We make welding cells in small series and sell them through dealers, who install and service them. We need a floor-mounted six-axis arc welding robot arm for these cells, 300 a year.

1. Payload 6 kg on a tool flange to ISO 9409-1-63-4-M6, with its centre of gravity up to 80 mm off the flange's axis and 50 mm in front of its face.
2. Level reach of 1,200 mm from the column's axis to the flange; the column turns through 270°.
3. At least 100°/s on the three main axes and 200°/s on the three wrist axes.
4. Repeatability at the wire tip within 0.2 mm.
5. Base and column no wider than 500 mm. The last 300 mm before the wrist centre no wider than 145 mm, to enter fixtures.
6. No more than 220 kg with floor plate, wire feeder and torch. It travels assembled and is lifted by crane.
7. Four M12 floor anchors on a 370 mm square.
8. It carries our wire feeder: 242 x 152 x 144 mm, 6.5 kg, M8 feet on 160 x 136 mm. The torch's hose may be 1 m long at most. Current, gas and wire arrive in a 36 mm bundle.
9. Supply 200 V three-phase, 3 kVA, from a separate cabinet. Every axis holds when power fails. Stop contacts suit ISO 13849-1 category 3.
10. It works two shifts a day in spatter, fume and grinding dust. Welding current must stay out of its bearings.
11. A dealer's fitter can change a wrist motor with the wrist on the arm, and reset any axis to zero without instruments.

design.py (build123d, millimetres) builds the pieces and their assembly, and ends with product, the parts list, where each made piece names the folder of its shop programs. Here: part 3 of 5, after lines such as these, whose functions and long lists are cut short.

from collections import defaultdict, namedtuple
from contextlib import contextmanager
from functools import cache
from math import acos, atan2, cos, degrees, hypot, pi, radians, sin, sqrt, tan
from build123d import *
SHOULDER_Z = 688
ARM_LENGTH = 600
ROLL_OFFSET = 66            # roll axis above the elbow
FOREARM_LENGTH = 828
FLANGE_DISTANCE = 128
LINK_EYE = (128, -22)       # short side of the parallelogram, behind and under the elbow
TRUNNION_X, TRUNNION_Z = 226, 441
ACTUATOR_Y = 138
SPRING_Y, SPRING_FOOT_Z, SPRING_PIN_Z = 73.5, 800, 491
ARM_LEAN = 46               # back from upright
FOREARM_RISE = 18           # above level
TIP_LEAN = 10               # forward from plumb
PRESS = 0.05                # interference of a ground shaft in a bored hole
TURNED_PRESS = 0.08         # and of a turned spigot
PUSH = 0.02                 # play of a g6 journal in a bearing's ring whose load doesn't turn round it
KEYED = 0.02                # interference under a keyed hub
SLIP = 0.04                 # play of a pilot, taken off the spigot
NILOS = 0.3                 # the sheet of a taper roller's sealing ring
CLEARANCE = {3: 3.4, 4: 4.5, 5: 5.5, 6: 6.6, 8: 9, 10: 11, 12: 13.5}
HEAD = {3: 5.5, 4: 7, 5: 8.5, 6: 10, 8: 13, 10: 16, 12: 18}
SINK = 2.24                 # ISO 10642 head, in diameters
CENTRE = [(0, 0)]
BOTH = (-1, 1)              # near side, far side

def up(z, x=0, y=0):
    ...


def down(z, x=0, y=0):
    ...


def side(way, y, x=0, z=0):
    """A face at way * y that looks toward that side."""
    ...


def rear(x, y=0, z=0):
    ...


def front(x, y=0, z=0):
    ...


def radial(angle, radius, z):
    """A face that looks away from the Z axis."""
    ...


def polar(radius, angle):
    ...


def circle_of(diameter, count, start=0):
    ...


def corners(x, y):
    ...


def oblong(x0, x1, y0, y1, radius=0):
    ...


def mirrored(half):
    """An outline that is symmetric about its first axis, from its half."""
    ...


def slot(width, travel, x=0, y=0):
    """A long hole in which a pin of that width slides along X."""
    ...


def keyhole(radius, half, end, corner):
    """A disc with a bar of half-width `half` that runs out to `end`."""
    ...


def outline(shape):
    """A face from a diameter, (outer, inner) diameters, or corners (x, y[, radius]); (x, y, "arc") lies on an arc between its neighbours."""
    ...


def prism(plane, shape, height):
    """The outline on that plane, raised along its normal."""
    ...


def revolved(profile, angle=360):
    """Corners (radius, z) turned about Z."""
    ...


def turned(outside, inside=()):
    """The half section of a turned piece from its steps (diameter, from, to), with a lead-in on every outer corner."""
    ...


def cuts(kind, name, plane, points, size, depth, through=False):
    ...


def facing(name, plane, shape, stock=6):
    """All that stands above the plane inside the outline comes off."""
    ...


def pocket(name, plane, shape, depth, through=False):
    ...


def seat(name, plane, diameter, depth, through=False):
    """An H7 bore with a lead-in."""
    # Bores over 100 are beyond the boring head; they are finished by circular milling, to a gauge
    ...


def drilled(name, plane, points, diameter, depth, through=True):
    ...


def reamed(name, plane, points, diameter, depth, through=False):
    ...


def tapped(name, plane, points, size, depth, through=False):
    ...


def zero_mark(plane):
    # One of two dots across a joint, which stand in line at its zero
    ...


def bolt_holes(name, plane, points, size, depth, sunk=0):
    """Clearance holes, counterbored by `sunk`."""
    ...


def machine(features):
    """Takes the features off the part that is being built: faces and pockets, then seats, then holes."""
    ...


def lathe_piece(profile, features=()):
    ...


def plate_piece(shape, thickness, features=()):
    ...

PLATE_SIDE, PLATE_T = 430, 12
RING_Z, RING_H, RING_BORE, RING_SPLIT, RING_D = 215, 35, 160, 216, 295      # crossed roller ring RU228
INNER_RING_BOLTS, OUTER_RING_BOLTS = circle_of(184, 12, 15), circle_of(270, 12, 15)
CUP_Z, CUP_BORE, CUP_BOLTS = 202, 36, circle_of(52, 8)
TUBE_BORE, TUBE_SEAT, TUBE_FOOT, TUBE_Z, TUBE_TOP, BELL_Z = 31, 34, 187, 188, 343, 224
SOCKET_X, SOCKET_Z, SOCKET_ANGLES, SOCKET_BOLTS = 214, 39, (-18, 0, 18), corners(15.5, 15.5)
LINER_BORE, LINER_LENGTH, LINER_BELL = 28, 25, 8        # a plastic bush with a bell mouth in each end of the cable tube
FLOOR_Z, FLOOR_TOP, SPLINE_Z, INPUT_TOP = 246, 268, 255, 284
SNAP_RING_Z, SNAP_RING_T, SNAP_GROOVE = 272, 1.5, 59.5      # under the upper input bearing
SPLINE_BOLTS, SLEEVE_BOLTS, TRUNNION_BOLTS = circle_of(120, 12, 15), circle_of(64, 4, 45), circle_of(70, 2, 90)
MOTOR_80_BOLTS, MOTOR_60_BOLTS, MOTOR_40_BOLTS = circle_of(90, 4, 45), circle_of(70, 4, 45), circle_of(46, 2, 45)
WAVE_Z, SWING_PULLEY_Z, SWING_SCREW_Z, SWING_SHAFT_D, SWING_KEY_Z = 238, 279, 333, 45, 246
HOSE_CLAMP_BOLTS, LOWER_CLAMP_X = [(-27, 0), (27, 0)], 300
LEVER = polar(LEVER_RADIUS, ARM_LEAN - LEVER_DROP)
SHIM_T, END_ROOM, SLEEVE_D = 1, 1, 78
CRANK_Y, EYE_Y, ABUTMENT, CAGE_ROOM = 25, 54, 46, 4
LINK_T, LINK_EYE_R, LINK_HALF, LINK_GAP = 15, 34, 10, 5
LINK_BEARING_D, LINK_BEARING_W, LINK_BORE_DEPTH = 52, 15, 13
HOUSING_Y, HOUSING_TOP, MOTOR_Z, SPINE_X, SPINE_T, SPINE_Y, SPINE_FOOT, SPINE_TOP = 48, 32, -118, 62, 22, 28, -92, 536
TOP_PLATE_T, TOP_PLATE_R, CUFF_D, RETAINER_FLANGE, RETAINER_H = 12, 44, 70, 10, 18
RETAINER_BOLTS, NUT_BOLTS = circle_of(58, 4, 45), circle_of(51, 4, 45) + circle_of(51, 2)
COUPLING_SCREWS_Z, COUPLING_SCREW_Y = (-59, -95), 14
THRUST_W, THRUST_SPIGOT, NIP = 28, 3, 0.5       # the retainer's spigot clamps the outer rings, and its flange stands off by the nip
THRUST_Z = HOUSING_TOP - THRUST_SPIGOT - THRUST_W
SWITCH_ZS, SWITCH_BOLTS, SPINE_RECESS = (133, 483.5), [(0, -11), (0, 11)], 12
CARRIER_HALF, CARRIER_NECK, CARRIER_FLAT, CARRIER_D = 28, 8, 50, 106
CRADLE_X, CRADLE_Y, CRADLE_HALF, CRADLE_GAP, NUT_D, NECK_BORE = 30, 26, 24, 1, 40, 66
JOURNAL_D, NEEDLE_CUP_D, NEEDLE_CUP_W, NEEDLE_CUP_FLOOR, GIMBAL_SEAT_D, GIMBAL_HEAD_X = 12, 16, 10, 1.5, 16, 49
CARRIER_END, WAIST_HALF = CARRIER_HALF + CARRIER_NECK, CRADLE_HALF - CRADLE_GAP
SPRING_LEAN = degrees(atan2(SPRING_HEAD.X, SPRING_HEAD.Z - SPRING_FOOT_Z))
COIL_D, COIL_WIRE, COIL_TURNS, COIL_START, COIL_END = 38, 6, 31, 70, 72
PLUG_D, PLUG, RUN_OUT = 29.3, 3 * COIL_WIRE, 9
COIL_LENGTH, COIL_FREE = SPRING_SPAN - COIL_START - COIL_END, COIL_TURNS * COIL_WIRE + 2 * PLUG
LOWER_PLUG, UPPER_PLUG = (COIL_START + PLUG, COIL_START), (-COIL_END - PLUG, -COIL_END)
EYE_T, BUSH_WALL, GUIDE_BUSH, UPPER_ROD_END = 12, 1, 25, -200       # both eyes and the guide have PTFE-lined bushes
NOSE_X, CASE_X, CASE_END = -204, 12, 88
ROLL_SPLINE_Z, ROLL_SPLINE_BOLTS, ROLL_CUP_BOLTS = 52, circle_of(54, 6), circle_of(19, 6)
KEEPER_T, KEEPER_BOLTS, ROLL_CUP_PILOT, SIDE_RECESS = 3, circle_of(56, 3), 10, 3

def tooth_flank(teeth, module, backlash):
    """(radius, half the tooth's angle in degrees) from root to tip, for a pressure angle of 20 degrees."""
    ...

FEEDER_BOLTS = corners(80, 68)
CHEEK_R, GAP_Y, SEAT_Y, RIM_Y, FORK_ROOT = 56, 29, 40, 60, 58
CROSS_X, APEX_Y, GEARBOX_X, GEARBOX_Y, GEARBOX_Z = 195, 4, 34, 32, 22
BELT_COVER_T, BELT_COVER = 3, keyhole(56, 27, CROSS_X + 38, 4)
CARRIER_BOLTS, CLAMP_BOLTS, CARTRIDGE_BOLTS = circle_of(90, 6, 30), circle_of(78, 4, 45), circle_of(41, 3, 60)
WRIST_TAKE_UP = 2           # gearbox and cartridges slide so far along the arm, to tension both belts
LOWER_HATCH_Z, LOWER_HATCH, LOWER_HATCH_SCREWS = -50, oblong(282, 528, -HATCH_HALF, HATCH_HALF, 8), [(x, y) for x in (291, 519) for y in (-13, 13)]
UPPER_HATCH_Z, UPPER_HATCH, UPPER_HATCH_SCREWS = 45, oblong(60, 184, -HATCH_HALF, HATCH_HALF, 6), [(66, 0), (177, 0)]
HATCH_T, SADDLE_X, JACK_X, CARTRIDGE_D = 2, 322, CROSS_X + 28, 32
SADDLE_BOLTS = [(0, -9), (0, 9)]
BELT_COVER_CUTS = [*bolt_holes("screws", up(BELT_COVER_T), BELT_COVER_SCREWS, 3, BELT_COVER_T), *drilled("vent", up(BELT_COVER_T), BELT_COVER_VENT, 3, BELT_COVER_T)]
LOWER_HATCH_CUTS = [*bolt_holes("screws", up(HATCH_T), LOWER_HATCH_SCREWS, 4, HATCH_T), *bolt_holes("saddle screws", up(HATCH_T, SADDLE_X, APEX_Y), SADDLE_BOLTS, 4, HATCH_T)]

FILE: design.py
UPPER_HATCH_CUTS = bolt_holes("screws", up(HATCH_T), UPPER_HATCH_SCREWS, 4, HATCH_T)


def make_belt_cover():
    return plate_piece(BELT_COVER, BELT_COVER_T, BELT_COVER_CUTS)


def make_lower_hatch():
    return plate_piece(LOWER_HATCH, HATCH_T, LOWER_HATCH_CUTS)


def make_upper_hatch():
    return plate_piece(UPPER_HATCH, HATCH_T, UPPER_HATCH_CUTS)


# The gearbox hangs between the shoulders of the two cartridges, which set the mesh; the saddle and the jack screw keep it from turning.
# Its room is packed with grease for life, under a lid that is set with sealant
SMALL_MOTOR_D, MITRE_BACK, SHAFT_D = 38, 24, 8
GEARBOX = oblong(-GEARBOX_X, GEARBOX_X, -GEARBOX_Y, GEARBOX_Y, 3)
GEARBOX_FACES = [rear(GEARBOX_X, -APEX_Y, GEARBOX_Z), front(-GEARBOX_X, APEX_Y, GEARBOX_Z)]
LID, LID_SCREWS = oblong(-23, 23, -GEARBOX_Y, GEARBOX_Y, 3), corners(17, 27.5)
LID_CUTS = bolt_holes("screws", up(HATCH_T), LID_SCREWS, 3, HATCH_T)
GEARBOX_CUTS = [*pocket("gear room", up(2 * GEARBOX_Z), oblong(-20, 20, -23, 23, 7), 2 * GEARBOX_Z - 3), *tapped("lid screws", up(2 * GEARBOX_Z), LID_SCREWS, 3, 7),
                *[c for face in GEARBOX_FACES for c in seat("motor spigot", face, 30, 15, True) + tapped("motor screws", face, MOTOR_40_BOLTS, 4, 9)],
                *[c for w in BOTH for c in seat("cartridge bore", side(w, GEARBOX_Y, 0, GEARBOX_Z), 28, 10, True)]]
SADDLE_DIP = sqrt((SMALL_MOTOR_D / 2) ** 2 - 11 ** 2)
SADDLE = [(-14, LOWER_HATCH_Z), (14, LOWER_HATCH_Z), (14, -SADDLE_DIP), (11, -SADDLE_DIP), (0, -SMALL_MOTOR_D / 2, "arc"), (-11, -SADDLE_DIP), (-14, -SADDLE_DIP)]
SADDLE_CUTS = tapped("screws", Plane((0, LOWER_HATCH_Z, 6), (0, 0, 1), (0, -1, 0)), SADDLE_BOLTS, 4, 10)


def make_wrist_gearbox():
    return plate_piece(GEARBOX, 2 * GEARBOX_Z, GEARBOX_CUTS)


def make_gearbox_lid():
    return plate_piece(LID, HATCH_T, LID_CUTS)


def make_motor_saddle():
    return plate_piece(SADDLE, 12, SADDLE_CUTS)


# Turned pieces on the cross and bend axes, with Z = the distance from the middle plane
FLANGE_Y, MITRE_SCREW = 45, 19.5
BODY_Y, BODY_R, NECK_T, NECK_HALF = 27.5, 55, 53, 27
SPLINE_20_BOLTS, SPLINE_20_DOWELS, BEND_TRUNNION_BOLTS = circle_of(60, 4, 45), circle_of(60, 2), circle_of(38, 4)
CARTRIDGE_T = 3
# The bend reducer's flexspline floats 0.5 each way between two washers of hard strip, whose rims lie under the splines; 5 of its mesh is always left.
THRUST_WASHER, THRUST_WASHER_T, THRUST_RECESS = (54, 42), 1, 54.2
CARTRIDGE = turned([(28 - SLIP, MITRE_BACK + APEX_Y, GEARBOX_Y + SLIP), (CARTRIDGE_D - SLIP, GEARBOX_Y + SLIP, SEAT_Y), (50, SEAT_Y, SEAT_Y + CARTRIDGE_T), (28, SEAT_Y + CARTRIDGE_T, FLANGE_Y)],
                   [(19, MITRE_BACK + APEX_Y, MITRE_BACK + APEX_Y + 6), (16, MITRE_BACK + APEX_Y + 6, FLANGE_Y - 6), (19, FLANGE_Y - 6, FLANGE_Y)])
CARTRIDGE_CUTS = [c for x, y in CARTRIDGE_BOLTS for c in pocket("screw slot", up(SEAT_Y + CARTRIDGE_T, x, y), slot(CLEARANCE[3], WRIST_TAKE_UP), CARTRIDGE_T, True)]
INPUT_BEARING_END = 42
BEND_CARRIER = turned([(80 - PUSH, BODY_Y - 9.5, BODY_Y), (82 - SLIP, BODY_Y, SEAT_Y), (97, SEAT_Y, FLANGE_Y)],
                      [(71, BODY_Y - 9.5, 28), (70, 28, 34), (THRUST_RECESS, 34, 34 + THRUST_WASHER_T), (THRUST_WASHER[1], 34 + THRUST_WASHER_T, 36), (19, 36, INPUT_BEARING_END), (16, INPUT_BEARING_END, FLANGE_Y)])
BEND_CARRIER_CUTS = [*bolt_holes("screws", up(FLANGE_Y), CARRIER_BOLTS, 4, FLANGE_Y - SEAT_Y), *bolt_holes("spline screws", up(FLANGE_Y), SPLINE_20_BOLTS, 4, FLANGE_Y - 34, 4.5)]
BEND_TRUNNION = turned([(28 - SLIP, MITRE_BACK, BODY_Y), (54, BODY_Y, 31), (50, 31, FLANGE_Y)], [(19, MITRE_BACK, MITRE_BACK + 6), (16, MITRE_BACK + 6, FLANGE_Y - 6), (19, FLANGE_Y - 6, FLANGE_Y)])
BEND_TRUNNION_CUTS = bolt_holes("screws", up(FLANGE_Y), BEND_TRUNNION_BOLTS, 4, FLANGE_Y - BODY_Y, 5)
# The shim under the clamp ring is picked in steps of 0.05, for a light preload of both bend bearings
CLAMP_D, CLAMP_Y = 88, SEAT_Y + SHIM_T
CLAMP_RING = turned([(65 - SLIP, 38, CLAMP_Y), (CLAMP_D, CLAMP_Y, FLANGE_Y)], [(59, 38, CLAMP_Y), (51, CLAMP_Y, FLANGE_Y)])
CLAMP_RING_CUTS = bolt_holes("screws", up(FLANGE_Y), CLAMP_BOLTS, 4, FLANGE_Y - CLAMP_Y)
BEND_SHIM, BEND_SHIM_CUTS = (CLAMP_D, 65.5), bolt_holes("screws", up(SHIM_T), CLAMP_BOLTS, 4, SHIM_T)


def flat(z0, z1):
    """For a set screw, on a shaft of 8."""
    return facing("flat", rear(SHAFT_D / 2 - 0.5), oblong(-8, 8, z0, z1, 3), 1)


def small_keyway(z):
    """For a key of 2 x 2 x 8, in a shaft of 8."""
    return pocket("keyway", rear(SHAFT_D / 2 + 0.5, 0, z), oblong(-1, 1, -4, 4, 1), 1.7)


# Each pulley sits on a key, under a washer that an end screw draws down on the shaft.
SHAFT_END, PULLEY_END, PULLEY_KEY_Z = FLANGE_Y + 10.5, FLANGE_Y + 13, FLANGE_Y + 5.5
PULLEY_SEAT = small_keyway(PULLEY_KEY_Z) + tapped("end screw", up(SHAFT_END), CENTRE, 3, 8)
MITRE_FLAT = flat(MITRE_SCREW - 3.5, MITRE_SCREW + 3.5)
CROSS_SHAFT, CROSS_SHAFT_CUTS = turned([(SHAFT_D, 11 + APEX_Y, SHAFT_END)]), flat(MITRE_SCREW + APEX_Y - 3.5, MITRE_SCREW + APEX_Y + 3.5) + PULLEY_SEAT
TWIST_SHAFT, TWIST_SHAFT_CUTS = turned([(SHAFT_D, 11, SHAFT_END)]), MITRE_FLAT + PULLEY_SEAT
# The bend shaft ends short of its washer, so the screw clamps pulley, spacer and inner ring against the collar.
BEND_SHAFT_END = SHAFT_END - 0.3
BEND_SHAFT = turned([(SHAFT_D, 15.5, 21.5), (10 + KEYED, 21.5, 34.5), (11, 34.5, 36), (SHAFT_D, 36, BEND_SHAFT_END)])

BEND_SHAFT_CUTS = [*small_keyway(PULLEY_KEY_Z), *tapped("end screw", up(BEND_SHAFT_END), CENTRE, 3, 8), *pocket("keyway", rear(5.5, 0, 28), oblong(-1.5, 1.5, -4, 4, 1.5), 2.3)]
PULLEY_SPACER = turned([(12, INPUT_BEARING_END, FLANGE_Y)], [(SHAFT_D + 0.2, INPUT_BEARING_END, FLANGE_Y)])


def make_thrust_washer():
    return plate_piece(THRUST_WASHER, THRUST_WASHER_T)


def make_pulley_spacer():
    return lathe_piece(PULLEY_SPACER)


def make_cartridge():
    return lathe_piece(CARTRIDGE, CARTRIDGE_CUTS)


def make_bend_carrier():
    return lathe_piece(BEND_CARRIER, BEND_CARRIER_CUTS)


def make_bend_trunnion():
    return lathe_piece(BEND_TRUNNION, BEND_TRUNNION_CUTS)


def make_clamp_ring():
    return lathe_piece(CLAMP_RING, CLAMP_RING_CUTS)


def make_bend_shim():
    return plate_piece(BEND_SHIM, SHIM_T, BEND_SHIM_CUTS)


def make_cross_shaft():
    return lathe_piece(CROSS_SHAFT, CROSS_SHAFT_CUTS)


def make_twist_shaft():
    return lathe_piece(TWIST_SHAFT, TWIST_SHAFT_CUTS)


def make_bend_shaft():
    return lathe_piece(BEND_SHAFT, BEND_SHAFT_CUTS)


# ================================================================ wrist body: Z across from its far face to its near face, -Y toward the tip
NECK_TANGENT = degrees(atan2(-NECK_T, NECK_HALF) + acos(BODY_R / hypot(NECK_T, NECK_HALF)))
WRIST_BODY = [(-NECK_HALF, -NECK_T), (NECK_HALF, -NECK_T), polar(BODY_R, NECK_TANGENT), (0, BODY_R, "arc"), polar(BODY_R, 180 - NECK_TANGENT)]
NECK_BOLTS = corners(17, 10.5)
NECK_FACE = Plane((0, -NECK_T, BODY_Y), (1, 0, 0), (0, -1, 0))
BODY_NEAR, BODY_FAR = up(2 * BODY_Y), down(0)
WRIST_BODY_CUTS = [
    *seat("bend bearing", BODY_NEAR, 100, 6),
    *pocket("bearing groove", BODY_NEAR.offset(-6), (100, 69), 4),
    *pocket("relief under the inner ring", BODY_NEAR.offset(-10), (90, 69), 0.5),
    *pocket("thrust washer", BODY_NEAR.offset(-6), (THRUST_RECESS, 38), THRUST_WASHER_T),
    *seat("input bearing", BODY_NEAR.offset(-6), 19, 6),
    *pocket("input passage", BODY_NEAR.offset(-12), 15, 2, True),
    *seat("trunnion bore", BODY_FAR, 28, BODY_Y + 14),
    *tapped("trunnion screws", BODY_FAR, BEND_TRUNNION_BOLTS, 4, 9),
    *bolt_holes("spline screws", BODY_FAR, SPLINE_20_BOLTS, 4, 2 * BODY_Y - 6, 9.5),
    *seat("neck bore", NECK_FACE, 28, NECK_T, True),
    *tapped("neck screws", NECK_FACE, NECK_BOLTS, 4, 10),
    *reamed("spline dowels", BODY_NEAR.offset(-6), SPLINE_20_DOWELS, 3, 4.5),
]
WRIST_RIM_CUTS = [*[c for w in BOTH for c in tapped("holes for a hose holder", radial(180 + 35 * w, BODY_R, BODY_Y), [(0, -9), (0, 9)], 4, 7)],
                  *zero_mark(radial(180, BODY_R, 2 * BODY_Y - 4))]


def make_wrist_body():
    return plate_piece(WRIST_BODY, 2 * BODY_Y, WRIST_BODY_CUTS + WRIST_RIM_CUTS)


# The tip and the tool, with Z = the distance from the wrist centre
TIP_START, TIP_FLOOR, UNIT_T, TIP_END = 61, 70, 82, 114
UNIT_BOLTS, OUTPUT_BOLTS, TOOL_BOLTS = circle_of(71, 6), circle_of(27, 6), circle_of(63, 4, 45)
TIP_HOUSING = turned([(28 - SLIP, MITRE_BACK, NECK_T), (52, NECK_T, TIP_START), (88, TIP_START, TIP_END)], [(19, MITRE_BACK, MITRE_BACK + 6), (16, MITRE_BACK + 6, TIP_FLOOR - 6), (19, TIP_FLOOR - 6, TIP_FLOOR), (50, TIP_FLOOR, UNIT_T), (79, UNIT_T, TIP_END)])
TIP_HOUSING_CUTS = [*bolt_holes("neck screws", up(TIP_FLOOR), NECK_BOLTS, 4, TIP_FLOOR - NECK_T), *tapped("unit screws", up(UNIT_T), UNIT_BOLTS, 4, 10),
                    *zero_mark(radial(0, 44, TIP_END - 4))]
TIP_SHAFT, TIP_SHAFT_CUTS = turned([(SHAFT_D, 11, TIP_FLOOR + 1), (SHAFT_D + KEYED, TIP_FLOOR + 1, UNIT_T + 9)]), MITRE_FLAT + small_keyway(UNIT_T + 2)
# Tool face to ISO 9409-1-63-4-M6
RECESS_Z = FLANGE_DISTANCE - 6
OUTPUT_PILOT, OUTPUT_PIN_R, OUTPUT_PIN_ANGLE = 14, 16, 30       # the pilot centres the flange, and a diamond pin clocks it
OUTPUT_DOWEL = [polar(OUTPUT_PIN_R, OUTPUT_PIN_ANGLE)]
TOOL_FLANGE = turned([(OUTPUT_PILOT - SLIP / 2, TIP_END - 3, TIP_END), (38, TIP_END, TIP_END + 1.5), (86, TIP_END + 1.5, FLANGE_DISTANCE)], [(10, TIP_END - 3, RECESS_Z), (40, RECESS_Z, FLANGE_DISTANCE)])
TOOL_DOWEL = [(31.5, 0)]
TOOL_FLANGE_CUTS = [*bolt_holes("output screws", up(RECESS_Z), OUTPUT_BOLTS, 5, RECESS_Z - TIP_END, 5),
                    *tapped("tool screws", up(FLANGE_DISTANCE), TOOL_BOLTS, 6, FLANGE_DISTANCE - TIP_END - 1.5, True), *reamed("tool dowel", up(FLANGE_DISTANCE), TOOL_DOWEL, 6, 7),
                    *reamed("output dowel", up(RECESS_Z), OUTPUT_DOWEL, 3, RECESS_Z - TIP_END, True), *zero_mark(radial(0, 43, TIP_END + 6))]
INSULATOR_END, HUB_END, TORCH_ARM_T, TORCH_X = 142, 192, 20, -170
MOUNT_BOLTS, TORCH_ARM_BOLTS, TORCH_BOLTS = circle_of(72, 4, 15), [(-10, 180), (10, 180)], [(-128, 201), (-108, 203)]
# Dowels clock every joint from the flange to the torch, so that it goes back to the same point
MOUNT_DOWEL, TORCH_ARM_DOWEL, TORCH_DOWELS = [polar(36, 165)], [(0, 187)], [(-132, 210), (-101, 195)]
WASHER_SINK = 9
INSULATOR = turned([(40 - SLIP, FLANGE_DISTANCE - 3, FLANGE_DISTANCE), (88, FLANGE_DISTANCE, INSULATOR_END)], [(30, FLANGE_DISTANCE - 3, INSULATOR_END)])
INSULATOR_CUTS = [*bolt_holes("flange screws", up(INSULATOR_END), TOOL_BOLTS, 6, INSULATOR_END - FLANGE_DISTANCE), *cuts("counterbore", "washer seats", up(INSULATOR_END), TOOL_BOLTS, 13, WASHER_SINK),
                  *tapped("mount screws", up(INSULATOR_END), MOUNT_BOLTS, 4, 10.5),
                  *reamed("flange dowel", up(INSULATOR_END), TOOL_DOWEL, 6, INSULATOR_END - FLANGE_DISTANCE, True), *reamed("mount dowel", up(INSULATOR_END), MOUNT_DOWEL, 4, 9.5)]
TORCH_MOUNT = turned([(30 - SLIP, INSULATOR_END - 3, INSULATOR_END), (88, INSULATOR_END, INSULATOR_END + 7), (54, INSULATOR_END + 7, HUB_END)])
TORCH_MOUNT_CUTS = [*bolt_holes("screws", up(INSULATOR_END + 7), MOUNT_BOLTS, 4, 7), *pocket("slot", up(HUB_END), oblong(-40, 40, -TORCH_ARM_T / 2 - 0.05, TORCH_ARM_T / 2 + 0.05, 6), 24),
                    *bolt_holes("arm screws", side(1, 27), [(x, -t) for x, t in TORCH_ARM_BOLTS], 6, 17, 8),
                    *reamed("dowel", up(INSULATOR_END + 7), MOUNT_DOWEL, 4, 7, True), *reamed("arm dowel", side(1, 27), [(x, -t) for x, t in TORCH_ARM_DOWEL], 4, 17, True)]
TORCH_ARM = [(22, HUB_END - 24), (22, HUB_END), (-26, HUB_END, 8), (-58, 224, 10), (-138, 217, 3), (-138, 184, 3), (-68, 192, 8), (-38, HUB_END - 24, 8)]
TORCH_ARM_CUTS = [*tapped("mount screws", down(0), [(x, -t) for x, t in TORCH_ARM_BOLTS], 6, TORCH_ARM_T, True), *tapped("torch screws", down(0), [(x, -t) for x, t in TORCH_BOLTS], 6, TORCH_ARM_T, True),
                  *reamed("dowels", down(0), [(x, -t) for x, t in TORCH_ARM_DOWEL + TORCH_DOWELS], 4, TORCH_ARM_T, True)]


def make_tip_housing():
    return lathe_piece(TIP_HOUSING, TIP_HOUSING_CUTS)


def make_tip_shaft():
    return lathe_piece(TIP_SHAFT, TIP_SHAFT_CUTS)


def make_tool_flange():
    return lathe_piece(TOOL_FLANGE, TOOL_FLANGE_CUTS)


def make_insulator():
    return lathe_piece(INSULATOR, INSULATOR_CUTS)


def make_torch_mount():
    return lathe_piece(TORCH_MOUNT, TORCH_MOUNT_CUTS)


def make_torch_arm():
    return plate_piece(TORCH_ARM, TORCH_ARM_T, TORCH_ARM_CUTS)


# ================================================================ bought parts, to catalogue sizes
def tube(outer, inner, z0, z1):
    return prism(up(z0), (outer, inner) if inner else outer, z1 - z0)


def bought_piece(solids, less=(), features=()):
    with BuildPart() as piece:
        add(list(solids))
        if less:
            add(list(less), mode=Mode.SUBTRACT)
        machine(features)
    return piece.part


def hexagon(across_flats):
    return circle_of(across_flats / cos(pi / 6), 6)


def make_screw(standard, size, length):
    r, tip = size / 2, min(0.12 * size, 0.6)
    shank = [(0, -length), (r - tip, -length), (r, tip - length)]
    head, top, key = {"ISO4762": ([(r, 0), (HEAD[size] / 2, 0), (HEAD[size] / 2, 0.9 * size), (0.45 * HEAD[size], size)], size, 0.8),
                      "ISO7380": ([(r, 0), (0.95 * size, 0), (0.95 * size, 0.08 * size), (0.74 * size, 0.35 * size, "arc"), (0.39 * size, 0.55 * size)], 0.55 * size, 0.6),
                      "ISO10642": ([(r, r - SINK * r), (SINK * r, 0)], 0, 0.6),
                      "ISO4026": ([(r, 0)], 0, 0.5)}[standard]
    return bought_piece([revolved([*shank, *head, (0, top)])], [prism(up(top), hexagon(key * size), -0.45 * size)])


# name: bore, outside, width, kind, grams (none for those of the shop's list)
BEARINGS = {"698": (8, 19, 6, "", 0), "6003": (17, 35, 10, "", 0), "6004": (20, 42, 12, "", 0), "6205": (25, LINK_BEARING_D, LINK_BEARING_W, "", 0),
            "6807": (35, 47, 7, "sealed ball bearing", 29), "6809": (45, 58, 7, "sealed ball bearing", 40), "6810": (50, 65, 7, "sealed ball bearing", 52), "6816": (80, 100, 10, "sealed ball bearing", 150),
            "6906": (30, 47, 9, "sealed ball bearing", 45), "6910": (50, 72, 12, "sealed ball bearing", 130), "7204": (20, 47, THRUST_W, "matched pair of sealed (2RZ) angular contact ball bearings", 220),
            "32005": (25, 47, 15, "taper roller bearing", 115), "32006": (30, 55, 17, "taper roller bearing", 170), "32008": (40, 68, 19, "taper roller bearing", 270)}
INNER_RING_SHARE = 0.32


def make_bearing_rings(name):
    bore, outside, width = BEARINGS[name][:3]
    split = bore + INNER_RING_SHARE * (outside - bore)
    return [lathe_piece(turned([(big, 0, width)], [(small, 0, width)])) for big, small in ((split, bore), (outside, split + 0.6))]


def make_sealing_ring(name):
    """Its land is clamped on the inner ring's face, at z = 0, and its rim runs on the outer ring."""
    bore, outside = BEARINGS[name][:2]
    hole, land, rim, bead = bore / 2 + 0.05, (bore + INNER_RING_SHARE * (outside - bore)) / 2, outside / 2 - 1.5, 0.8
    return lathe_piece([(hole, 0), (land, 0), (land + 2, bead), (rim - NILOS, bead), (rim - NILOS, 0.05), (rim, 0.05), (rim, bead + NILOS), (land + 2, bead + NILOS), (land, NILOS), (hole, NILOS)])


def make_inner_sealing_ring():
    """For a 32008: its rim is clamped behind the cup, at z = 0; it is dished round the cage, and its lip runs on the cone's small end."""
    rim, wall, lip, floor = BEARINGS["32008"][1] / 2 - 0.05, 30, ABUTMENT / 2, -CAGE_ROOM - NILOS
    return lathe_piece([(rim, 0), (wall, 0), (wall, -CAGE_ROOM), (lip, -CAGE_ROOM), (lip, -0.05), (lip - NILOS, -0.05), (lip - NILOS, floor), (wall + NILOS, floor), (wall + NILOS, -NILOS), (rim, -NILOS)])


def make_bush(bore, length):
    return bought_piece([tube(bore + 2 * BUSH_WALL + PRESS, bore, 0, length)])


def make_flush_nipple():
    """DIN 3405 A; the gun's pointed nozzle is pressed into its funnel."""
    return bought_piece([tube(6, 0, -5, 0), prism(Plane.XY, hexagon(7), 3)], [revolved([(0, 1.5), (3, 3), (0, 3)])])


def make_nipple():
    """DIN 71412 A."""
    return bought_piece([revolved([(0, -5.5), (3, -5.5), (3, 0), (2.2, 0), (2.2, 5.5), (3.25, 7), (3.25, 8), (2, 10), (0, 10)]), prism(Plane.XY, hexagon(7), 3)])


def make_lip_seal(shaft, outside, width):
    r, rim = shaft / 2, outside / 2
    wall = (rim - r) / 5
    back, lip = r + 1.6 * wall, r - 0.3 * wall      # the lip is drawn into the shaft by a sixth of its thickness
    return lathe_piece([(rim, 0), (rim, width), (rim - wall, width), (rim - wall, wall), (back, wall), (back, 0.85 * width), (lip, 0.85 * width), (lip, 0.7 * width), (r + wall / 2, width / 2), (r + wall / 2, 0)])


def make_snap_ring():
    """SB 58 for a bore, 2.3 wide."""
    return bought_piece([tube(SNAP_GROOVE, SNAP_GROOVE - 4.6, -SNAP_RING_T, 0)], [prism(down(0), oblong(0, 30, -4, 4), SNAP_RING_T)])


def make_main_bearing_rings():
    inner = bought_piece([tube(RING_SPLIT, RING_BORE, 0, RING_H)], (), bolt_holes("screws", up(RING_H), INNER_RING_BOLTS, 10, RING_H, 11))
    return inner, bought_piece([tube(RING_D, RING_SPLIT + 0.6, 0, RING_H)], (), bolt_holes("screws", down(0), OUTER_RING_BOLTS, 10, RING_H, 11))


# Servo motors: the shaft points to +Z from the flange's face
Servo = namedtuple("Servo", "watts square flange spigot shaft reach bolts screw body stator brake encoder encoder_d grams")
SERVO_750 = Servo(750, 80, 8, 70, 19, 35, MOTOR_80_BOLTS, 6, 79, 108, 40, 56, 70, 4000)
SERVO_200 = Servo(200, 60, 6, 50, 14, 30, MOTOR_60_BOLTS, 5, 59, 70, 32, 28, 54, 1600)
SERVO_100 = Servo(100, 40, 5, 30, 8, 25, MOTOR_40_BOLTS, 4, SMALL_MOTOR_D, 66, 36, 23, 36, 800)
SERVO_50 = Servo(50, 40, 5, 30, 8, 25, MOTOR_40_BOLTS, 4, SMALL_MOTOR_D, 44, 30, 21, 36, 600)
SHAFT_FLAT, MOTOR_KEY_SEAT = {8: 0.5, 14: 1}, rear(SERVO_750.shaft / 2 - 3.5, 0, 23)       # the small shafts have a flat, the large one a key


def make_servo(m):
    """Stator, rotor, brake and encoder."""
    shell = m.body if m.square < 80 else [(x, y, 3) for x, y in circle_of(m.body / cos(pi / 8), 8, 22.5)]
    brake_end = -m.stator - m.brake
    stator = bought_piece([prism(up(-m.flange), oblong(-m.square / 2, m.square / 2, -m.square / 2, m.square / 2, 3), m.flange), prism(up(-m.stator), shell, m.stator - m.flange), tube(m.spigot - SLIP, 0, 0, 2.5)],
                          [tube(m.shaft + 0.2, 0, -m.stator, 3), tube(0.55 * m.body, 0, 6 - m.stator, -m.flange - 6)], bolt_holes("screws", up(0), m.bolts, m.screw, m.flange))
    drive = prism(up(8), oblong(m.shaft / 2 - SHAFT_FLAT[m.shaft], m.shaft, -m.shaft, m.shaft), m.reach) if m.shaft in SHAFT_FLAT else prism(MOTOR_KEY_SEAT, oblong(-3, 3, -10, 10, 3), 6)
    rotor = bought_piece([tube(m.shaft, 0, brake_end - 9, m.reach), tube(0.55 * m.body - 1, 0, 6.5 - m.stator, -m.flange - 6.5), tube(0.7 * m.body, 0, -m.stator - 7, -m.stator - 4), tube(0.6 * m.encoder_d, 0, brake_end - 9, brake_end - 8)],
                         [drive])
    brake = bought_piece([prism(up(brake_end), shell, m.brake)], [tube(m.shaft + 0.2, 0, brake_end, -m.stator), tube(0.7 * m.body + 2, 0, -m.stator - 7.3, -m.stator - 3.7)])
    encoder = bought_piece([revolved([(0, brake_end - m.encoder), (m.encoder_d / 2, brake_end - m.encoder, 4), (m.encoder_d / 2, brake_end), (0, brake_end)])], [tube(m.encoder_d - 5, 0, brake_end - 12, brake_end)])
    return stator, rotor, brake, encoder


def keyway(bore, width, rise, z0, z1):
    return prism(up(z0), oblong(0, bore / 2 + rise, -width / 2, width / 2), z1 - z0)


def make_key(width, height, length):
    """Lies on z = 0, along Y."""
    return plate_piece(oblong(-width / 2, width / 2, -length / 2, length / 2, width / 2), height)


def make_swing_reducer():
    """Size 40 cup set: circular spline, flexspline, wave generator."""
    spline = bought_piece([tube(135, 102.4, WAVE_Z, SPLINE_Z)], (), bolt_holes("screws", up(SPLINE_Z), SPLINE_BOLTS, 8, SPLINE_Z - WAVE_Z))
    cup = bought_piece([revolved([(CUP_BORE / 2, CUP_Z), (34, CUP_Z), (34, CUP_Z + 3), (51, CUP_Z + 3), (51, SPLINE_Z - 1), (50, SPLINE_Z - 1), (50, CUP_Z + 4), (34, CUP_Z + 4), (34, CUP_Z + 11), (CUP_BORE / 2, CUP_Z + 11)])], (),
                       bolt_holes("screws", up(CUP_Z + 11), CUP_BOLTS, 8, 11))
    return spline, cup, bought_piece([tube(99.6, SWING_SHAFT_D, WAVE_Z, SPLINE_Z - 1)], [keyway(SWING_SHAFT_D, 6, 1.7, WAVE_Z, SPLINE_Z)])


ROLL_WAVE_SCREW = tapped("set screw", rear(13, 0, ROLL_SPLINE_Z + 13), CENTRE, 4, 7, True)


def make_roll_reducer():
    """Size 17 cup set, in the gear case's Z."""
    top = ROLL_SPLINE_Z + 6.5
    spline = bought_piece([tube(60, 44, ROLL_SPLINE_Z, top)], (), bolt_holes("screws", up(top), ROLL_SPLINE_BOLTS, 3, 6.5))
    cup = bought_piece([revolved([(ROLL_CUP_PILOT / 2, 26), (17, 26), (17, 31), (21.8, 31), (21.8, top), (21, top), (21, 32), (ROLL_CUP_PILOT / 2, 32)])], (), bolt_holes("screws", up(32), ROLL_CUP_BOLTS, 5, 6))
    return spline, cup, bought_piece([tube(41.6, 14, ROLL_SPLINE_Z, top), tube(26, 14, top, top + 12)], (), ROLL_WAVE_SCREW)


FIXED_SPLINE_CUTS = tapped("screws", up(34), SPLINE_20_BOLTS, 4, 6, True)
DYNAMIC_SPLINE_CUTS = [*tapped("screws", down(21.5), SPLINE_20_BOLTS, 4, 6, True), *reamed("dowels", down(21.5), SPLINE_20_DOWELS, 3, 6, True)]


def make_bend_reducer():
    """Size 20 pancake set: fixed spline, dynamic spline, flexspline, wave generator."""
    return (bought_piece([tube(70, 52.4, 28, 34)], (), FIXED_SPLINE_CUTS), bought_piece([tube(70, 52, 21.5, BODY_Y)], (), DYNAMIC_SPLINE_CUTS), bought_piece([tube(52, 50.6, 22, 33.5)]),
            bought_piece([tube(50.2, 10, 22.5, 33.5), tube(18, 10, 33.5, 34.5)], [keyway(10, 3, 1.4, 22, 35)]))


OUTPUT_CUTS = [*tapped("output screws", up(TIP_END), OUTPUT_BOLTS, 5, 9), *seat("pilot", up(TIP_END), OUTPUT_PILOT, 4), *reamed("dowel", up(TIP_END), OUTPUT_DOWEL, 3, 4.5)]


def make_twist_reducer():
    """Size 17 unit: case with circular spline and crossed roller ring, output flange with the flexspline, wave generator."""
    case = bought_piece([revolved([(22, UNIT_T), (39.5 - SLIP / 2, UNIT_T), (39.5 - SLIP / 2, UNIT_T + 10), (31, UNIT_T + 10), (31, TIP_END - 1), (19.1, TIP_END - 1), (19.1, TIP_END - 11.8), (22, TIP_END - 11.8)])], (),
                        bolt_holes("screws", up(UNIT_T + 10), UNIT_BOLTS, 4, 10))
    output = bought_piece([revolved([(0, TIP_END), (19, TIP_END), (19, TIP_END - 12), (21.8, TIP_END - 12), (21.8, UNIT_T + 1), (21, UNIT_T + 1), (21, TIP_END - 13), (0, TIP_END - 13)])], (), OUTPUT_CUTS)
    return case, output, bought_piece([tube(41.6, SHAFT_D, UNIT_T + 1, UNIT_T + 8), tube(16, SHAFT_D, TIP_FLOOR + 1, UNIT_T + 1), tube(11.4, SHAFT_D, TIP_FLOOR, TIP_FLOOR + 1)], [keyway(SHAFT_D, 2, 1, TIP_FLOOR, UNIT_T + 9)])


MITRE_MODULE, MITRE_TEETH, MITRE_FACE = 1.25, 20, 5
MITRE_CUTS = tapped("set screw", rear(9, 0, MITRE_SCREW), CENTRE, 4, 5.6, True)


def make_mitre_gear():
    """The cones' apex is the origin; a tooth stands on +X."""
    cone = MITRE_MODULE * MITRE_TEETH / sqrt(2)
    toe, root = 1 - MITRE_FACE / cone, 1.25 * MITRE_MODULE
    def on_back(rise, across=0):
        return Vector((cone + rise) / sqrt(2), across, (cone - rise) / sqrt(2))
    flank = [(r * cos(radians(a)) - cone, r * sin(radians(a))) for r, a in tooth_flank(MITRE_TEETH * sqrt(2), MITRE_MODULE, 0.12)]
    flank = [(-root - 0.4, flank[0][1]), *flank[1:]]
    heel = [on_back(rise, way * across) for way, run in ((-1, flank), (1, flank[::-1])) for rise, across in run]
    tooth = Solid.make_loft([Wire.make_polygon([p * share for p in heel]) for share in (0.995, toe + 0.005)], ruled=True)
    low, back = on_back(-root), on_back(-root - 1.5)
    blank = revolved([(SHAFT_D / 2, low.Z * toe + 1), (low.X * toe - 1, low.Z * toe + 1), (low.X * toe, low.Z * toe), (low.X, low.Z), (back.X, back.Z), (9, back.Z), (9, MITRE_BACK - 1), (5.6, MITRE_BACK - 1), (5.6, MITRE_BACK), (SHAFT_D / 2, MITRE_BACK)])
    return bought_piece([blank, *(tooth.rotate(Axis.Z, 360 * k / MITRE_TEETH) for k in range(MITRE_TEETH))], (), MITRE_CUTS)


BELT_PITCH, WRIST_PULLEY_TEETH, SWING_PULLEY_TEETH, MOTOR_PULLEY_TEETH, SWING_BELT_Z = 5, 20, 36, 24, 289.5


def pulley_radius(teeth):
    return teeth * BELT_PITCH / (2 * pi) - 0.425


def pulley_solids(teeth, bore, z0, z1):
    r, step = pulley_radius(teeth), 360 / teeth
    rim = [p for k in range(teeth) for p in (polar(r, step * (k - 0.2)), (*polar(r, step * k), "arc"), polar(r, step * (k + 0.2)), polar(r - 1.2, step * (k + 0.32)), polar(r - 1.2, step * (k + 0.68)))]
    return [prism(up(z0), rim, z1 - z0) - tube(bore, 0, z0, z1), tube(2 * r + 5, bore, z0 - 1, z0), tube(2 * r + 5, bore, z1, z1 + 1)]


SWING_HUB_D = 61
SWING_PULLEY_CUTS = tapped("set screw", front(-SWING_HUB_D / 2, 0, SWING_SCREW_Z), CENTRE, 6, (SWING_HUB_D - SWING_SHAFT_D) / 2 + 1, True)
MOTOR_PULLEY_CUTS = tapped("set screw", rear(pulley_radius(MOTOR_PULLEY_TEETH), 0, 25.5), CENTRE, 6, pulley_radius(MOTOR_PULLEY_TEETH) - MOTOR_KEY_SEAT.origin.X - 6, True)      # on the key


def make_wrist_pulley():
    return bought_piece([*pulley_solids(WRIST_PULLEY_TEETH, SHAFT_D, FLANGE_Y + 2, PULLEY_END - 1), tube(11.2, SHAFT_D, FLANGE_Y, FLANGE_Y + 1)],
                        [keyway(SHAFT_D, 2, 1, FLANGE_Y, SHAFT_END), tube(13, 0, SHAFT_END, PULLEY_END)])


def make_swing_pulley():
    return bought_piece([*pulley_solids(SWING_PULLEY_TEETH, SWING_SHAFT_D, SWING_BELT_Z - 1, SWING_BELT_Z + 21), tube(48.6, SWING_SHAFT_D, SWING_PULLEY_Z, SWING_BELT_Z - 2),
                         tube(SWING_HUB_D, SWING_SHAFT_D, SWING_BELT_Z + 22, SWING_SCREW_Z + 7)], (), SWING_PULLEY_CUTS)


def make_motor_pulley():
    return bought_piece(pulley_solids(MOTOR_PULLEY_TEETH, SERVO_750.shaft, 14.5, 36.5), [keyway(SERVO_750.shaft, 6, 2.8, 13, 38)], MOTOR_PULLEY_CUTS)


def make_belt(first, second, span, z0, width):
    """Round two pulleys, at the origin and at x = span."""
    lean = degrees(acos((pulley_radius(first) - pulley_radius(second)) / span))
    def loop(more):
        a, b = pulley_radius(first) + more, pulley_radius(second) + more
        (x0, y0), (x1, y1) = polar(a, lean), polar(b, lean)
        return prism(up(z0), [(x0, y0), (-a, 0, "arc"), (x0, -y0), (span + x1, -y1), (span + b, 0, "arc"), (span + x1, y1)], width)
    return bought_piece([loop(1.2)], [loop(0)])


# Ball screw 25 x 10 with machined ends, nut to DIN 69051
# A buffer ring at each end takes the nut 1 past its overtravel switch, before arm, crank or cover can meet the turret.
SCREW_LEAD, SCREW_END, SCREW_TOP, COLLAR_Z, NECK_Z = 10, -70, SPINE_TOP + TOP_PLATE_T, HOUSING_TOP + RETAINER_H + 1, SPINE_TOP - 14
LOWER_BUFFER, UPPER_BUFFER = 67, 27
SCREW_THREADS = [(THRUST_Z, THRUST_Z - 12), (NECK_Z, SCREW_TOP + 2)]
SCREW_KEY_SEAT = radial(-90, 4.5, COUPLING_SCREWS_Z[0])
COUPLING_HUBS, COUPLING_SLIT = {"screw hub": (15, 5, 2.3, -74, -48), "motor hub": (19, 6, 2.8, -108, -82)}, 1.5       # bore, keyway's width and rise, ends
COUPLING_CUTS = [c for name, z in zip(COUPLING_HUBS, COUPLING_SCREWS_Z)
                 for c in tapped(name, front(COUPLING_SLIT / 2, COUPLING_SCREW_Y, z), CENTRE, 5, 16, True) + bolt_holes(name, front(-20, COUPLING_SCREW_Y, z), CENTRE, 5, 20, 15)]


def make_ball_screw():
    steps = [(15, SCREW_END, THRUST_Z - 12), (20, THRUST_Z - 12, THRUST_Z + THRUST_W), (28, THRUST_Z + THRUST_W, COLLAR_Z), (25, COLLAR_Z, NECK_Z), (20, NECK_Z, SCREW_TOP + 2), (17, SCREW_TOP + 2, SCREW_TOP + 13)]
    return lathe_piece(turned(steps), pocket("keyseat", SCREW_KEY_SEAT.offset(3), oblong(-2.5, 2.5, -9, 9, 2.5), 3))


def make_ball_nut():
    flange = -CRADLE_HALF
    return bought_piece([tube(62, 25.1, flange - 12, flange) & prism(up(flange), oblong(-32, 32, -24, 24), -12), tube(NUT_D - SLIP, 25.1, flange, CARRIER_END)], (),
                        bolt_holes("screws", up(flange), NUT_BOLTS, 6, 12) + drilled("grease hole", side(-1, 20), CENTRE, 4, 9))


def make_needle_cup():
    """BK1210; its mouth lies on z = 0, and the needles are drawn as part of its wall."""
    return lathe_piece(turned([(NEEDLE_CUP_D + KEYED, -NEEDLE_CUP_W, 0)], [(JOURNAL_D + 0.01, NEEDLE_CUP_FLOOR - NEEDLE_CUP_W, 0)]))


def make_plug(hole, vent=0):
    """Its collar lies on z = 0; a vent ends on a filter disc."""
    return bought_piece([tube(hole + 0.1, 0, -7, 0), tube(hole + 3, 0, 0, 1.5)], [tube(hole - 4, 0, -7, -1.5), *([tube(vent, 0, 0.5, 1.5)] if vent else [])])


def make_locknut():
    return bought_piece([tube(32, 20, -9, -1), tube(28, 20, -1, 0)], [keyway(32, 4, 2, -9, -1).moved(Pos(14, 0, 0)).rotate(Axis.Z, a) for a in range(0, 360, 90)])


def make_coupling():
    """Each hub is keyed, and slit for a screw that clamps it."""
    hubs = [tube(39, bore, z0, z1) - keyway(bore, width, rise, z0, z1).rotate(Axis.Z, -90) - keyway(40, COUPLING_SLIT, 0, z0, z1).rotate(Axis.Z, 90) for bore, width, rise, z0, z1 in COUPLING_HUBS.values()]
    return bought_piece([*hubs, tube(33, 26, -82, -74)], (), COUPLING_CUTS)


# The boots are folded from coated fabric: the upper one's 24 folds stack to 19, and have 36 at the end of the stroke.
# Both have folds of one depth, so that one takes in the air that the other gives.
BELLOWS_WALL, CUFF_WALL, BELLOWS_D, FOLD_DEPTH, BAND_W = 0.4, 1.2, 86, 9.5, 7


def make_bellows(length, folds):
    start = CARRIER_NECK + 0.5
    half = (length - 2 * start) / (2 * folds)
    def flank(cuff, crest):
        return [(cuff, 0), (cuff, start), *((crest - FOLD_DEPTH * (k % 2 == 0), start + half * k) for k in range(1, 2 * folds)), (cuff, length - start), (cuff, length)]
    return lathe_piece([*flank(CUFF_D / 2 + CUFF_WALL, BELLOWS_D / 2), *flank(CUFF_D / 2, BELLOWS_D / 2 - BELLOWS_WALL * hypot(half, FOLD_DEPTH) / half)[::-1]])


def make_band_clamp():
    bore = CUFF_D + 2 * CUFF_WALL - 0.4        # drawn into the cuff that it squeezes
    return bought_piece([tube(bore + 1.4, bore, -BAND_W / 2, BAND_W / 2)])


def make_grommet(hole, length):
    """Its collar lies on z = 0."""
    return bought_piece([tube(hole, hole - 5, -length, 0), tube(hole + 6, hole - 5, 0, 3)])


COIL_SEATS = [(0, PLUG), (COIL_LENGTH - PLUG, COIL_LENGTH)]


def make_balance_spring():
    start, radius, outer = PLUG + 3.5, (COIL_D - COIL_WIRE) / 2, COIL_D / 2 + 0.5
    height, inner = COIL_LENGTH - 2 * start, outer - COIL_WIRE - 1.3
    path = Edge.make_helix(height / COIL_TURNS, height, radius, (0, 0, start))
    wire = Solid.sweep(side(1, 0, radius, start) * outline(COIL_WIRE), Wire([path]), is_frenet=True)
    sleeve = [(PLUG_D / 2, 0), (outer, 0), (outer, PLUG + 5), (inner, PLUG + 5), (inner, PLUG + 0.3), (PLUG_D / 2, PLUG + 0.3)]
    return bought_piece([wire, revolved(sleeve), revolved([(r, COIL_LENGTH - z) for r, z in sleeve])])


def make_limit_switch():
    return bought_piece([prism(Plane.XY, oblong(-8, 8, -14, 14, 1), 10), prism(up(10), oblong(-3, 3, -3, 3), 8), prism(rear(-2.5, 0, 20), 7, 5)], (), bolt_holes("screws", up(10), SWITCH_BOLTS, 3, 10))


def make_buffer(diameter, height, stud, length):
    return lathe_piece([(0, -length), (stud / 2, -length), (stud / 2, 0), (diameter / 2, 0), (diameter / 2, height, 3), (0, height)])


def make_anchor():
    return bought_piece([tube(12, 0, -PLATE_T, 0), tube(24, 0, 0, 2.5), prism(up(2.5), hexagon(18), 7.5)])


def make_eyebolt():
    """DIN 580 M10."""
    return bought_piece([revolved([(0, -17), (5, -17), (5, 0), (12.5, 0), (12.5, 4), (7, 11), (0, 11)]), Solid.make_torus(17.5, 5, Plane((0, 0, 25), (0, 1, 0), (1, 0, 0)))])


def make_socket(coding):
    """A keyed round socket, shell size 22."""
    keyways = [keyway(27, 3, 1.2, 8, 20), *(keyway(27, 1.6, 1.2, 8, 20).rotate(Axis.Z, angle) for angle in coding)]
    return bought_piece([prism(Plane.XY, oblong(-20, 20, -20, 20, 3), 3), tube(24, 0, -22, 0), tube(32, 0, 3, 20)], [tube(27, 0, 8, 20), *keyways], bolt_holes("screws", up(3), SOCKET_BOLTS, 4, 3))


def make_tube_liner():
    """Its collar lies on z = 0."""
    bore, shank, rim = LINER_BORE / 2, (TUBE_BORE + TURNED_PRESS) / 2, LINER_BORE / 2 + LINER_BELL + 1
    return lathe_piece([(bore, -LINER_LENGTH, 1), (shank, -LINER_LENGTH, 0.4), (shank, 0), (rim, 0), (rim, LINER_BELL, 1), (bore, LINER_BELL, LINER_BELL)])


COUPLER_X = -22

HOSE_CLAMP_CUTS = [*tapped("screws", down(0), HOSE_CLAMP_BOLTS, 6, 17), *tapped("coupler stud", up(50, COUPLER_X), CENTRE, 6, 14)]
BUNDLE_D = 36


def make_hose_clamp():
    return bought_piece([prism(Plane.XY, oblong(-36, 36, -28, 28, 3), 50)], [prism(side(1, -30, 0, 25), BUNDLE_D, 60)], HOSE_CLAMP_CUTS)


def make_hose_guide():
    """The bundle slides through it."""
    way = revolved([(0, -28), (23.5, -28), (BUNDLE_D / 2 + 2, -18, 20), (BUNDLE_D / 2 + 2, 18, 20), (23.5, 28), (0, 28)])
    return bought_piece([prism(Plane.XY, oblong(-36, 36, -28, 28, 3), 50)], [way.moved(Location(side(1, 0, 0, 25)))], HOSE_CLAMP_CUTS)


def make_bundle_coupler():
    return bought_piece([prism(Plane.XY, oblong(-4, 40, -22, 20, 6), 44), tube(6, 0, -12, 0)])


# Die-cast boxes in which the harnesses meet on keyed plugs: half length, half width, height, and cord grips (x, y, z, heading, diameter of the cable)
# The turret's box reaches over the swing axis, and clamps all three trunks in grips that stand round it, 15 off.
CableBox = namedtuple("CableBox", "x y height grips")
GRIP_LENGTH = 14
JUNCTION_BOX = CableBox(55, 25, 82, {"earth": (-42, -25, 18, -90, 3), "main trunk": (-13, -25, 47, -90, 13), "wrist trunk": (13, -25, 47, -90, 11), "signal trunk": (0, -25, 69, -90, 10),
                                     "shoulder": (41, -25, 18, -90, 8), "swing": (-55, 0, 18, 180, 8), "elbow": (55, 0, 18, 0, 8),
                                     "harness": (24, 25, 18, 90, 14), "encoders": (-40, 25, 18, 90, 7), "board": (-42, 25, 54, 90, 10)})
PLUG_BLOCK = CableBox(36, 15, 28, {"harness": (20, -15, 14, -90, 14), "wrist": (-10, -15, 14, -90, 16), "roll": (-36, 0, 14, 180, 8), "encoder": (-10, 15, 14, 90, 5)})
PLUG_BLOCK_CUTS = tapped("screws", down(0), HOSE_CLAMP_BOLTS, 6, 11)


def grip_face(box, name):
    x, y, z, heading, _ = box.grips[name]
    return Pos(x, y) * Location(radial(heading, 0, z))


def make_cable_box(box):
    grips = [prism(Plane(grip_face(box, name)), d + 10, GRIP_LENGTH) for name, (*_, d) in box.grips.items()]
    room = prism(up(2), oblong(3 - box.x, box.x - 3, 3 - box.y, box.y - 3, 2), box.height - 4) - [prism(up(0, x, y), 12, 16) for x, y in HOSE_CLAMP_BOLTS]
    return bought_piece([prism(Plane.XY, oblong(-box.x, box.x, -box.y, box.y, 3), box.height), *grips], [room], PLUG_BLOCK_CUTS)


HARNESS_OFFSET, HARNESS_LIFT = -14, 10
HARNESS_CLAMP_CUTS = tapped("screw", down(0), CENTRE, 5, 14)


def make_harness_clamp():
    return bought_piece([prism(Plane.XY, oblong(-25, 7, -9, 9, 2), 20)], [prism(side(1, -10, HARNESS_OFFSET, HARNESS_LIFT), 14, 20)], HARNESS_CLAMP_CUTS)


def make_diamond_pin(d, length, oversize):
    """A p6 shank to press in, and a relieved head that slides on two lands; they look along Y, square to the line to its round mate."""
    diamond = mirrored([(d / 3, 0), (d / 8, d / 2), (-d / 8, d / 2), (-d / 3, 0)])
    relief = prism(up(length / 2), 2 * d, length) - prism(up(length / 2), diamond, length)
    return bought_piece([revolved(turned([(d + oversize, 0, length / 2), (d - PUSH, length / 2, length)]))], [relief])


def make_earth_lug():
    return bought_piece([prism(Plane.XY, keyhole(6, 2.5, 20, 0), 1), prism(rear(12, 0, 2.5), 5, 8)], [tube(6.4, 0, 0, 1)])


FEEDER_HALF, FEEDER_Y, FEEDER_H, WIRE_Y, WIRE_Z = 121, 76, 144, 22, 46
FEEDER_CUTS = tapped("feet", down(0), FEEDER_BOLTS, 8, 12)


def make_feeder():
    """Case with its lid screws, sockets and buttons, and the drive with its four rolls."""
    face = front(-FEEDER_HALF, 0, 0)
    fittings = [prism(front(-FEEDER_HALF + 4, y, z), d, length) for y, z, d, length in ((WIRE_Y, WIRE_Z, 48, 46), (-34, 62, 26, 34), (-14, 84, 14, 28), (-14, 52, 14, 28), (34, 112, 20, 8), (-44, 112, 16, 8))]
    heads = [prism(side(w, FEEDER_Y, x, z), 9, 2) for w in BOTH for x in (-106, 106) for z in (26, FEEDER_H - 22)]
    case = bought_piece([prism(side(-1, FEEDER_Y), [(-FEEDER_HALF, 0), (FEEDER_HALF, 0), (FEEDER_HALF, FEEDER_H, 12), (-FEEDER_HALF, FEEDER_H, 6)], -2 * FEEDER_Y), *heads, prism(rear(FEEDER_HALF, -30, 92), 42, 36)],
                        [prism(face, oblong(y0, y1, -FEEDER_H + 8, -8, 5), -4) for y0, y1 in ((-FEEDER_Y + 8, -26), (-20, FEEDER_Y - 8))])
    case = bought_piece([case, *fittings], [prism(up(18), oblong(-FEEDER_HALF + 8, FEEDER_HALF - 4, -FEEDER_Y + 3, FEEDER_Y - 3), FEEDER_H - 26), prism(front(0, WIRE_Y, WIRE_Z), 8, FEEDER_HALF + 50)], FEEDER_CUTS)
    rolls = [prism(side(1, WIRE_Y - 8, x, WIRE_Z + dz), 25, 14) for x in (-52, -4) for dz in (-13, 13)]
    return bought_piece([case, prism(up(18), oblong(-84, 28, WIRE_Y - 20, WIRE_Y - 8), 84), prism(side(-1, 20 - WIRE_Y, -28, 62), 66, 68), *rolls])


TORCH_DRIVE_X, TORCH_TOP = -143, -2
NECK_PATH = [(TORCH_X, 0, 226), (TORCH_X - 7, 0, 296), (TORCH_X - 15, 0, 346), (TORCH_X - 13, 0, 366)]
NOZZLE_TIP = (TORCH_X + 3, 0, 416)


def make_torch():
    """Push-pull drive with its holder, swan neck and gas nozzle."""
    drive = revolved([(0, TORCH_TOP), (21, TORCH_TOP), (21, 22), (27, 24), (35, 34, 4), (35, 102, 2), (0, 102)]).moved(Pos(TORCH_DRIVE_X, 0, 0))
    holder = revolved([(0, 134), (18, 134), (18, 156), (29, 156), (29, 172), (27, 173), (27, 176), (30, 177), (30, 213, 2), (23, 213), (21, 226), (0, 226)]).moved(Pos(TORCH_X, 0, 0))
    body = bought_piece([drive, holder, prism(up(100), oblong(-150, -108, -25, 25, 8), 66), prism(up(100, TORCH_X + 12), 26, 36), prism(up(-6, TORCH_DRIVE_X - 26), 13, 34),
                         prism(side(1, TORCH_ARM_T / 2), oblong(TORCH_X, -96, -216, -186, 3), 9), *(prism(up(136, TORCH_X + x, y), 9, 20) for x, y in circle_of(46, 6, 30))], (),
                        bolt_holes("screws", side(1, TORCH_ARM_T / 2 + 9), [(x, -t) for x, t in TORCH_BOLTS], 6, 9) + reamed("dowels", side(1, TORCH_ARM_T / 2 + 9), [(x, -t) for x, t in TORCH_DOWELS], 4 + SLIP / 2, 9, True))
    aim = (Vector(NOZZLE_TIP) - Vector(NECK_PATH[-1])).normalized()
    path = Edge.make_spline([Vector(p) for p in NECK_PATH], [Vector(0, 0, 1), aim])
    neck = bought_piece([Solid.sweep(up(NECK_PATH[0][2], TORCH_X) * outline(21), Wire([path]))])
    cup = revolved([(0, 0), (13, 0), (13, 9), (11.5, 10), (11.5, 32), (8, 52), (6.5, 52), (9, 30), (3, 30), (3, 50), (0, 50)])
    return body, neck, bought_piece([cup.moved(Location(Plane(NECK_PATH[-1], z_dir=aim)))])


WORLD = Location()
ARM = Pos(0, 0, SHOULDER_Z) * Rot(0, ARM_LEAN, 0)
CRANK = Pos(0, 0, SHOULDER_Z) * Rot(0, FOREARM_RISE, 0)
FOREARM = Pos((ARM * Pos(0, 0, ARM_LENGTH)).position) * Rot(0, FOREARM_RISE, 0)
ROLL = FOREARM * Location(rear(0, 0, ROLL_OFFSET))
CASE = FOREARM * Location(rear(CASE_X))
WRIST = FOREARM * Pos(-FOREARM_LENGTH, 0, ROLL_OFFSET)
BEND = WRIST * Rot(0, TIP_LEAN - FOREARM_RISE, 0)
TIP = BEND * Rot(180, 0, 0)
LINK = Pos((CRANK * Pos(LINK_EYE[0], 0, LINK_EYE[1])).position) * Rot(0, ARM_LEAN, 0) * Location(side(-1, -LINK_GAP - LINK_T))
NUT_PIVOT = (ARM * Pos(LEVER[0], 0, LEVER[1])).position
NUT_Z = hypot(NUT_PIVOT.X - TRUNNION_X, NUT_PIVOT.Z - TRUNNION_Z)
ACTUATOR_LEAN = degrees(atan2(NUT_PIVOT.X - TRUNNION_X, NUT_PIVOT.Z - TRUNNION_Z))
ACTUATOR = {w: Pos(TRUNNION_X, w * ACTUATOR_Y, TRUNNION_Z) * Rot(0, ACTUATOR_LEAN, 0) for w in BOTH}
BALANCER = {w: Pos(0, w * SPRING_Y, SPRING_FOOT_Z) * Rot(0, SPRING_LEAN, 0) for w in BOTH}
AXIS_NAME, SIDE_NAME = {-1: "shoulder", 1: "elbow"}, {-1: "near", 1: "far"}


def at(frame, x=0, y=0, z=0):
    return [round(v, 4) for v in (frame * Pos(x, y, z)).position]


def toward(frame, x=0, y=0, z=1):
    return [round(v, 7) for v in ((frame * Pos(x, y, z)).position - frame.position).normalized()]


# ================================================================ parts list and order of assembly
YELLOW, BLACK, ORANGE = "#dcb458 paint", "#202124 paint", "#e8702e paint"
A356, ALUMINIUM, C45, CRMO, DC01 = "aluminium A356", "aluminium 6061-T6", "steel C45", "alloy steel 42CrMo4", "steel DC01"
# The A356 castings are heat-treated to T6 by the foundry before they are machined; no step lists it
MADE = {
    "Floor plate": ("mild steel S235", "#6c7074 paint"), "Base": ("cast iron", BLACK), "Cable tube": (C45, "blackened steel"), "Stop post": (C45, "blackened steel"),
    "Turret": (A356, YELLOW), "Skirt": (DC01, YELLOW), "Near side cover": (DC01, YELLOW), "Far side cover": (DC01, YELLOW), "Motor hood": (DC01, "#2a2d35 paint"),
    "Front plate": (DC01, BLACK), "Battery board": ("FR4", "green plastic"), "Swing shaft": (C45, "blackened steel"), "Hose arm": (ALUMINIUM, "#44484c paint"),
    "Lower arm": (A356, YELLOW), "Arm cover": (DC01, YELLOW), "Shoulder shaft": (CRMO, "steel"), "Shoulder sleeve": (C45, "blackened steel"), "Shoulder spacer": (C45, "steel"),
    "Elbow shaft": (CRMO, "steel"), "Elbow spacer": (C45, "steel"), "Elbow cap": (ALUMINIUM, "#303338 paint"), "Crank": ("ductile iron", YELLOW), "Rear link": ("structural steel S355", YELLOW),
    "Link pin": (CRMO, "steel"), "Link spacer": (C45, "steel"), "Pin washer": (C45, "blackened steel"),
    "Screw housing": (A356, YELLOW), "Spine": (ALUMINIUM, YELLOW), "Top plate": (ALUMINIUM, YELLOW), "Top cap": (ALUMINIUM, YELLOW), "Retainer": (ALUMINIUM, "#55585c paint"),
    "Nut carrier": (C45, "blackened steel"), "Nut pin": (CRMO, "steel"), "Trunnion cap": (C45, "blackened steel"), "Trunnion pin": (CRMO, "steel"),
    "Lower spring rod": (C45, "blackened steel"), "Upper spring rod": (C45, "blackened steel"), "Spring clevis": (ALUMINIUM, YELLOW),
    "Clevis pin": (C45, "blackened steel"), "Spring pin": (C45, "zinc steel"),
    "Forearm housing": (A356, YELLOW), "Gear case": (ALUMINIUM, YELLOW), "Roll tube": (ALUMINIUM, YELLOW), "Roll gear": (CRMO, "steel"), "Roll pinion": (CRMO, "steel"), "Motor plate": (ALUMINIUM, "aluminium"),
    "Bearing keeper": (ALUMINIUM, "aluminium"), "Platform": (ALUMINIUM, "#7d7a78 paint"), "Platform post": (ALUMINIUM, "#8d8a88 paint"), "Hose bracket": ("mild steel S235", ORANGE),
    "Wrist base": (A356, YELLOW), "Belt cover": ("aluminium 5052-H32", YELLOW), "Lower hatch": ("aluminium 5052-H32", YELLOW), "Upper hatch": ("aluminium 5052-H32", YELLOW),
    "Wrist gearbox": (ALUMINIUM, "aluminium"), "Motor saddle": (ALUMINIUM, "aluminium"), "Cartridge": (ALUMINIUM, "aluminium"), "Bend carrier": (ALUMINIUM, "aluminium"),
    "Bend trunnion": (ALUMINIUM, "aluminium"), "Clamp ring": (ALUMINIUM, "aluminium"), "Cross shaft": (C45, "steel"), "Twist shaft": (C45, "steel"), "Bend shaft": (C45, "steel"),
    "Wrist body": (ALUMINIUM, YELLOW), "Tip housing": (ALUMINIUM, "#33353c paint"), "Tip shaft": (C45, "steel"), "Tool flange": (C45, "zinc steel"),
    "Insulator": ("phenolic laminate", "#8f9088 plastic"), "Torch mount": (ALUMINIUM, "#8a8c8e paint"), "Torch arm": (ALUMINIUM, "#9a9c9e paint"),
    "Drive cover": (DC01, YELLOW), "Slot guard": (DC01, BLACK), "Seal sleeve": (C45, "steel"), "Gear leaf": (CRMO, "steel"), "Pinion spacer": (C45, "steel"), "Gearbox lid": ("aluminium 5052-H32", "aluminium"),
    "Thrust washer": ("spring steel", "steel"), "Pulley spacer": (C45, "steel"), "Crank spacer": (C45, "steel"), "Sleeve shim": (DC01, "steel"), "Leaf keeper": ("spring steel", "steel"),
    "Nut cradle": (C45, "blackened steel"), "Gimbal pin": ("bearing steel 100Cr6", "blackened steel"), "Trunk clamp": ("acetal (POM)", "black plastic"),
    "Roll shim": (DC01, "steel"), "Bend shim": (DC01, "steel"),
}
PLANNED_THREADS = {"Lower spring rod": LOWER_PLUG, "Upper spring rod": UPPER_PLUG}
PIECES, SOLIDS, PLACES, BODIES, JOINS, SPRINGS = {}, {}, defaultdict(list), defaultdict(list, base=[]), [], []
ORDER = []
BENCH = [ORDER]
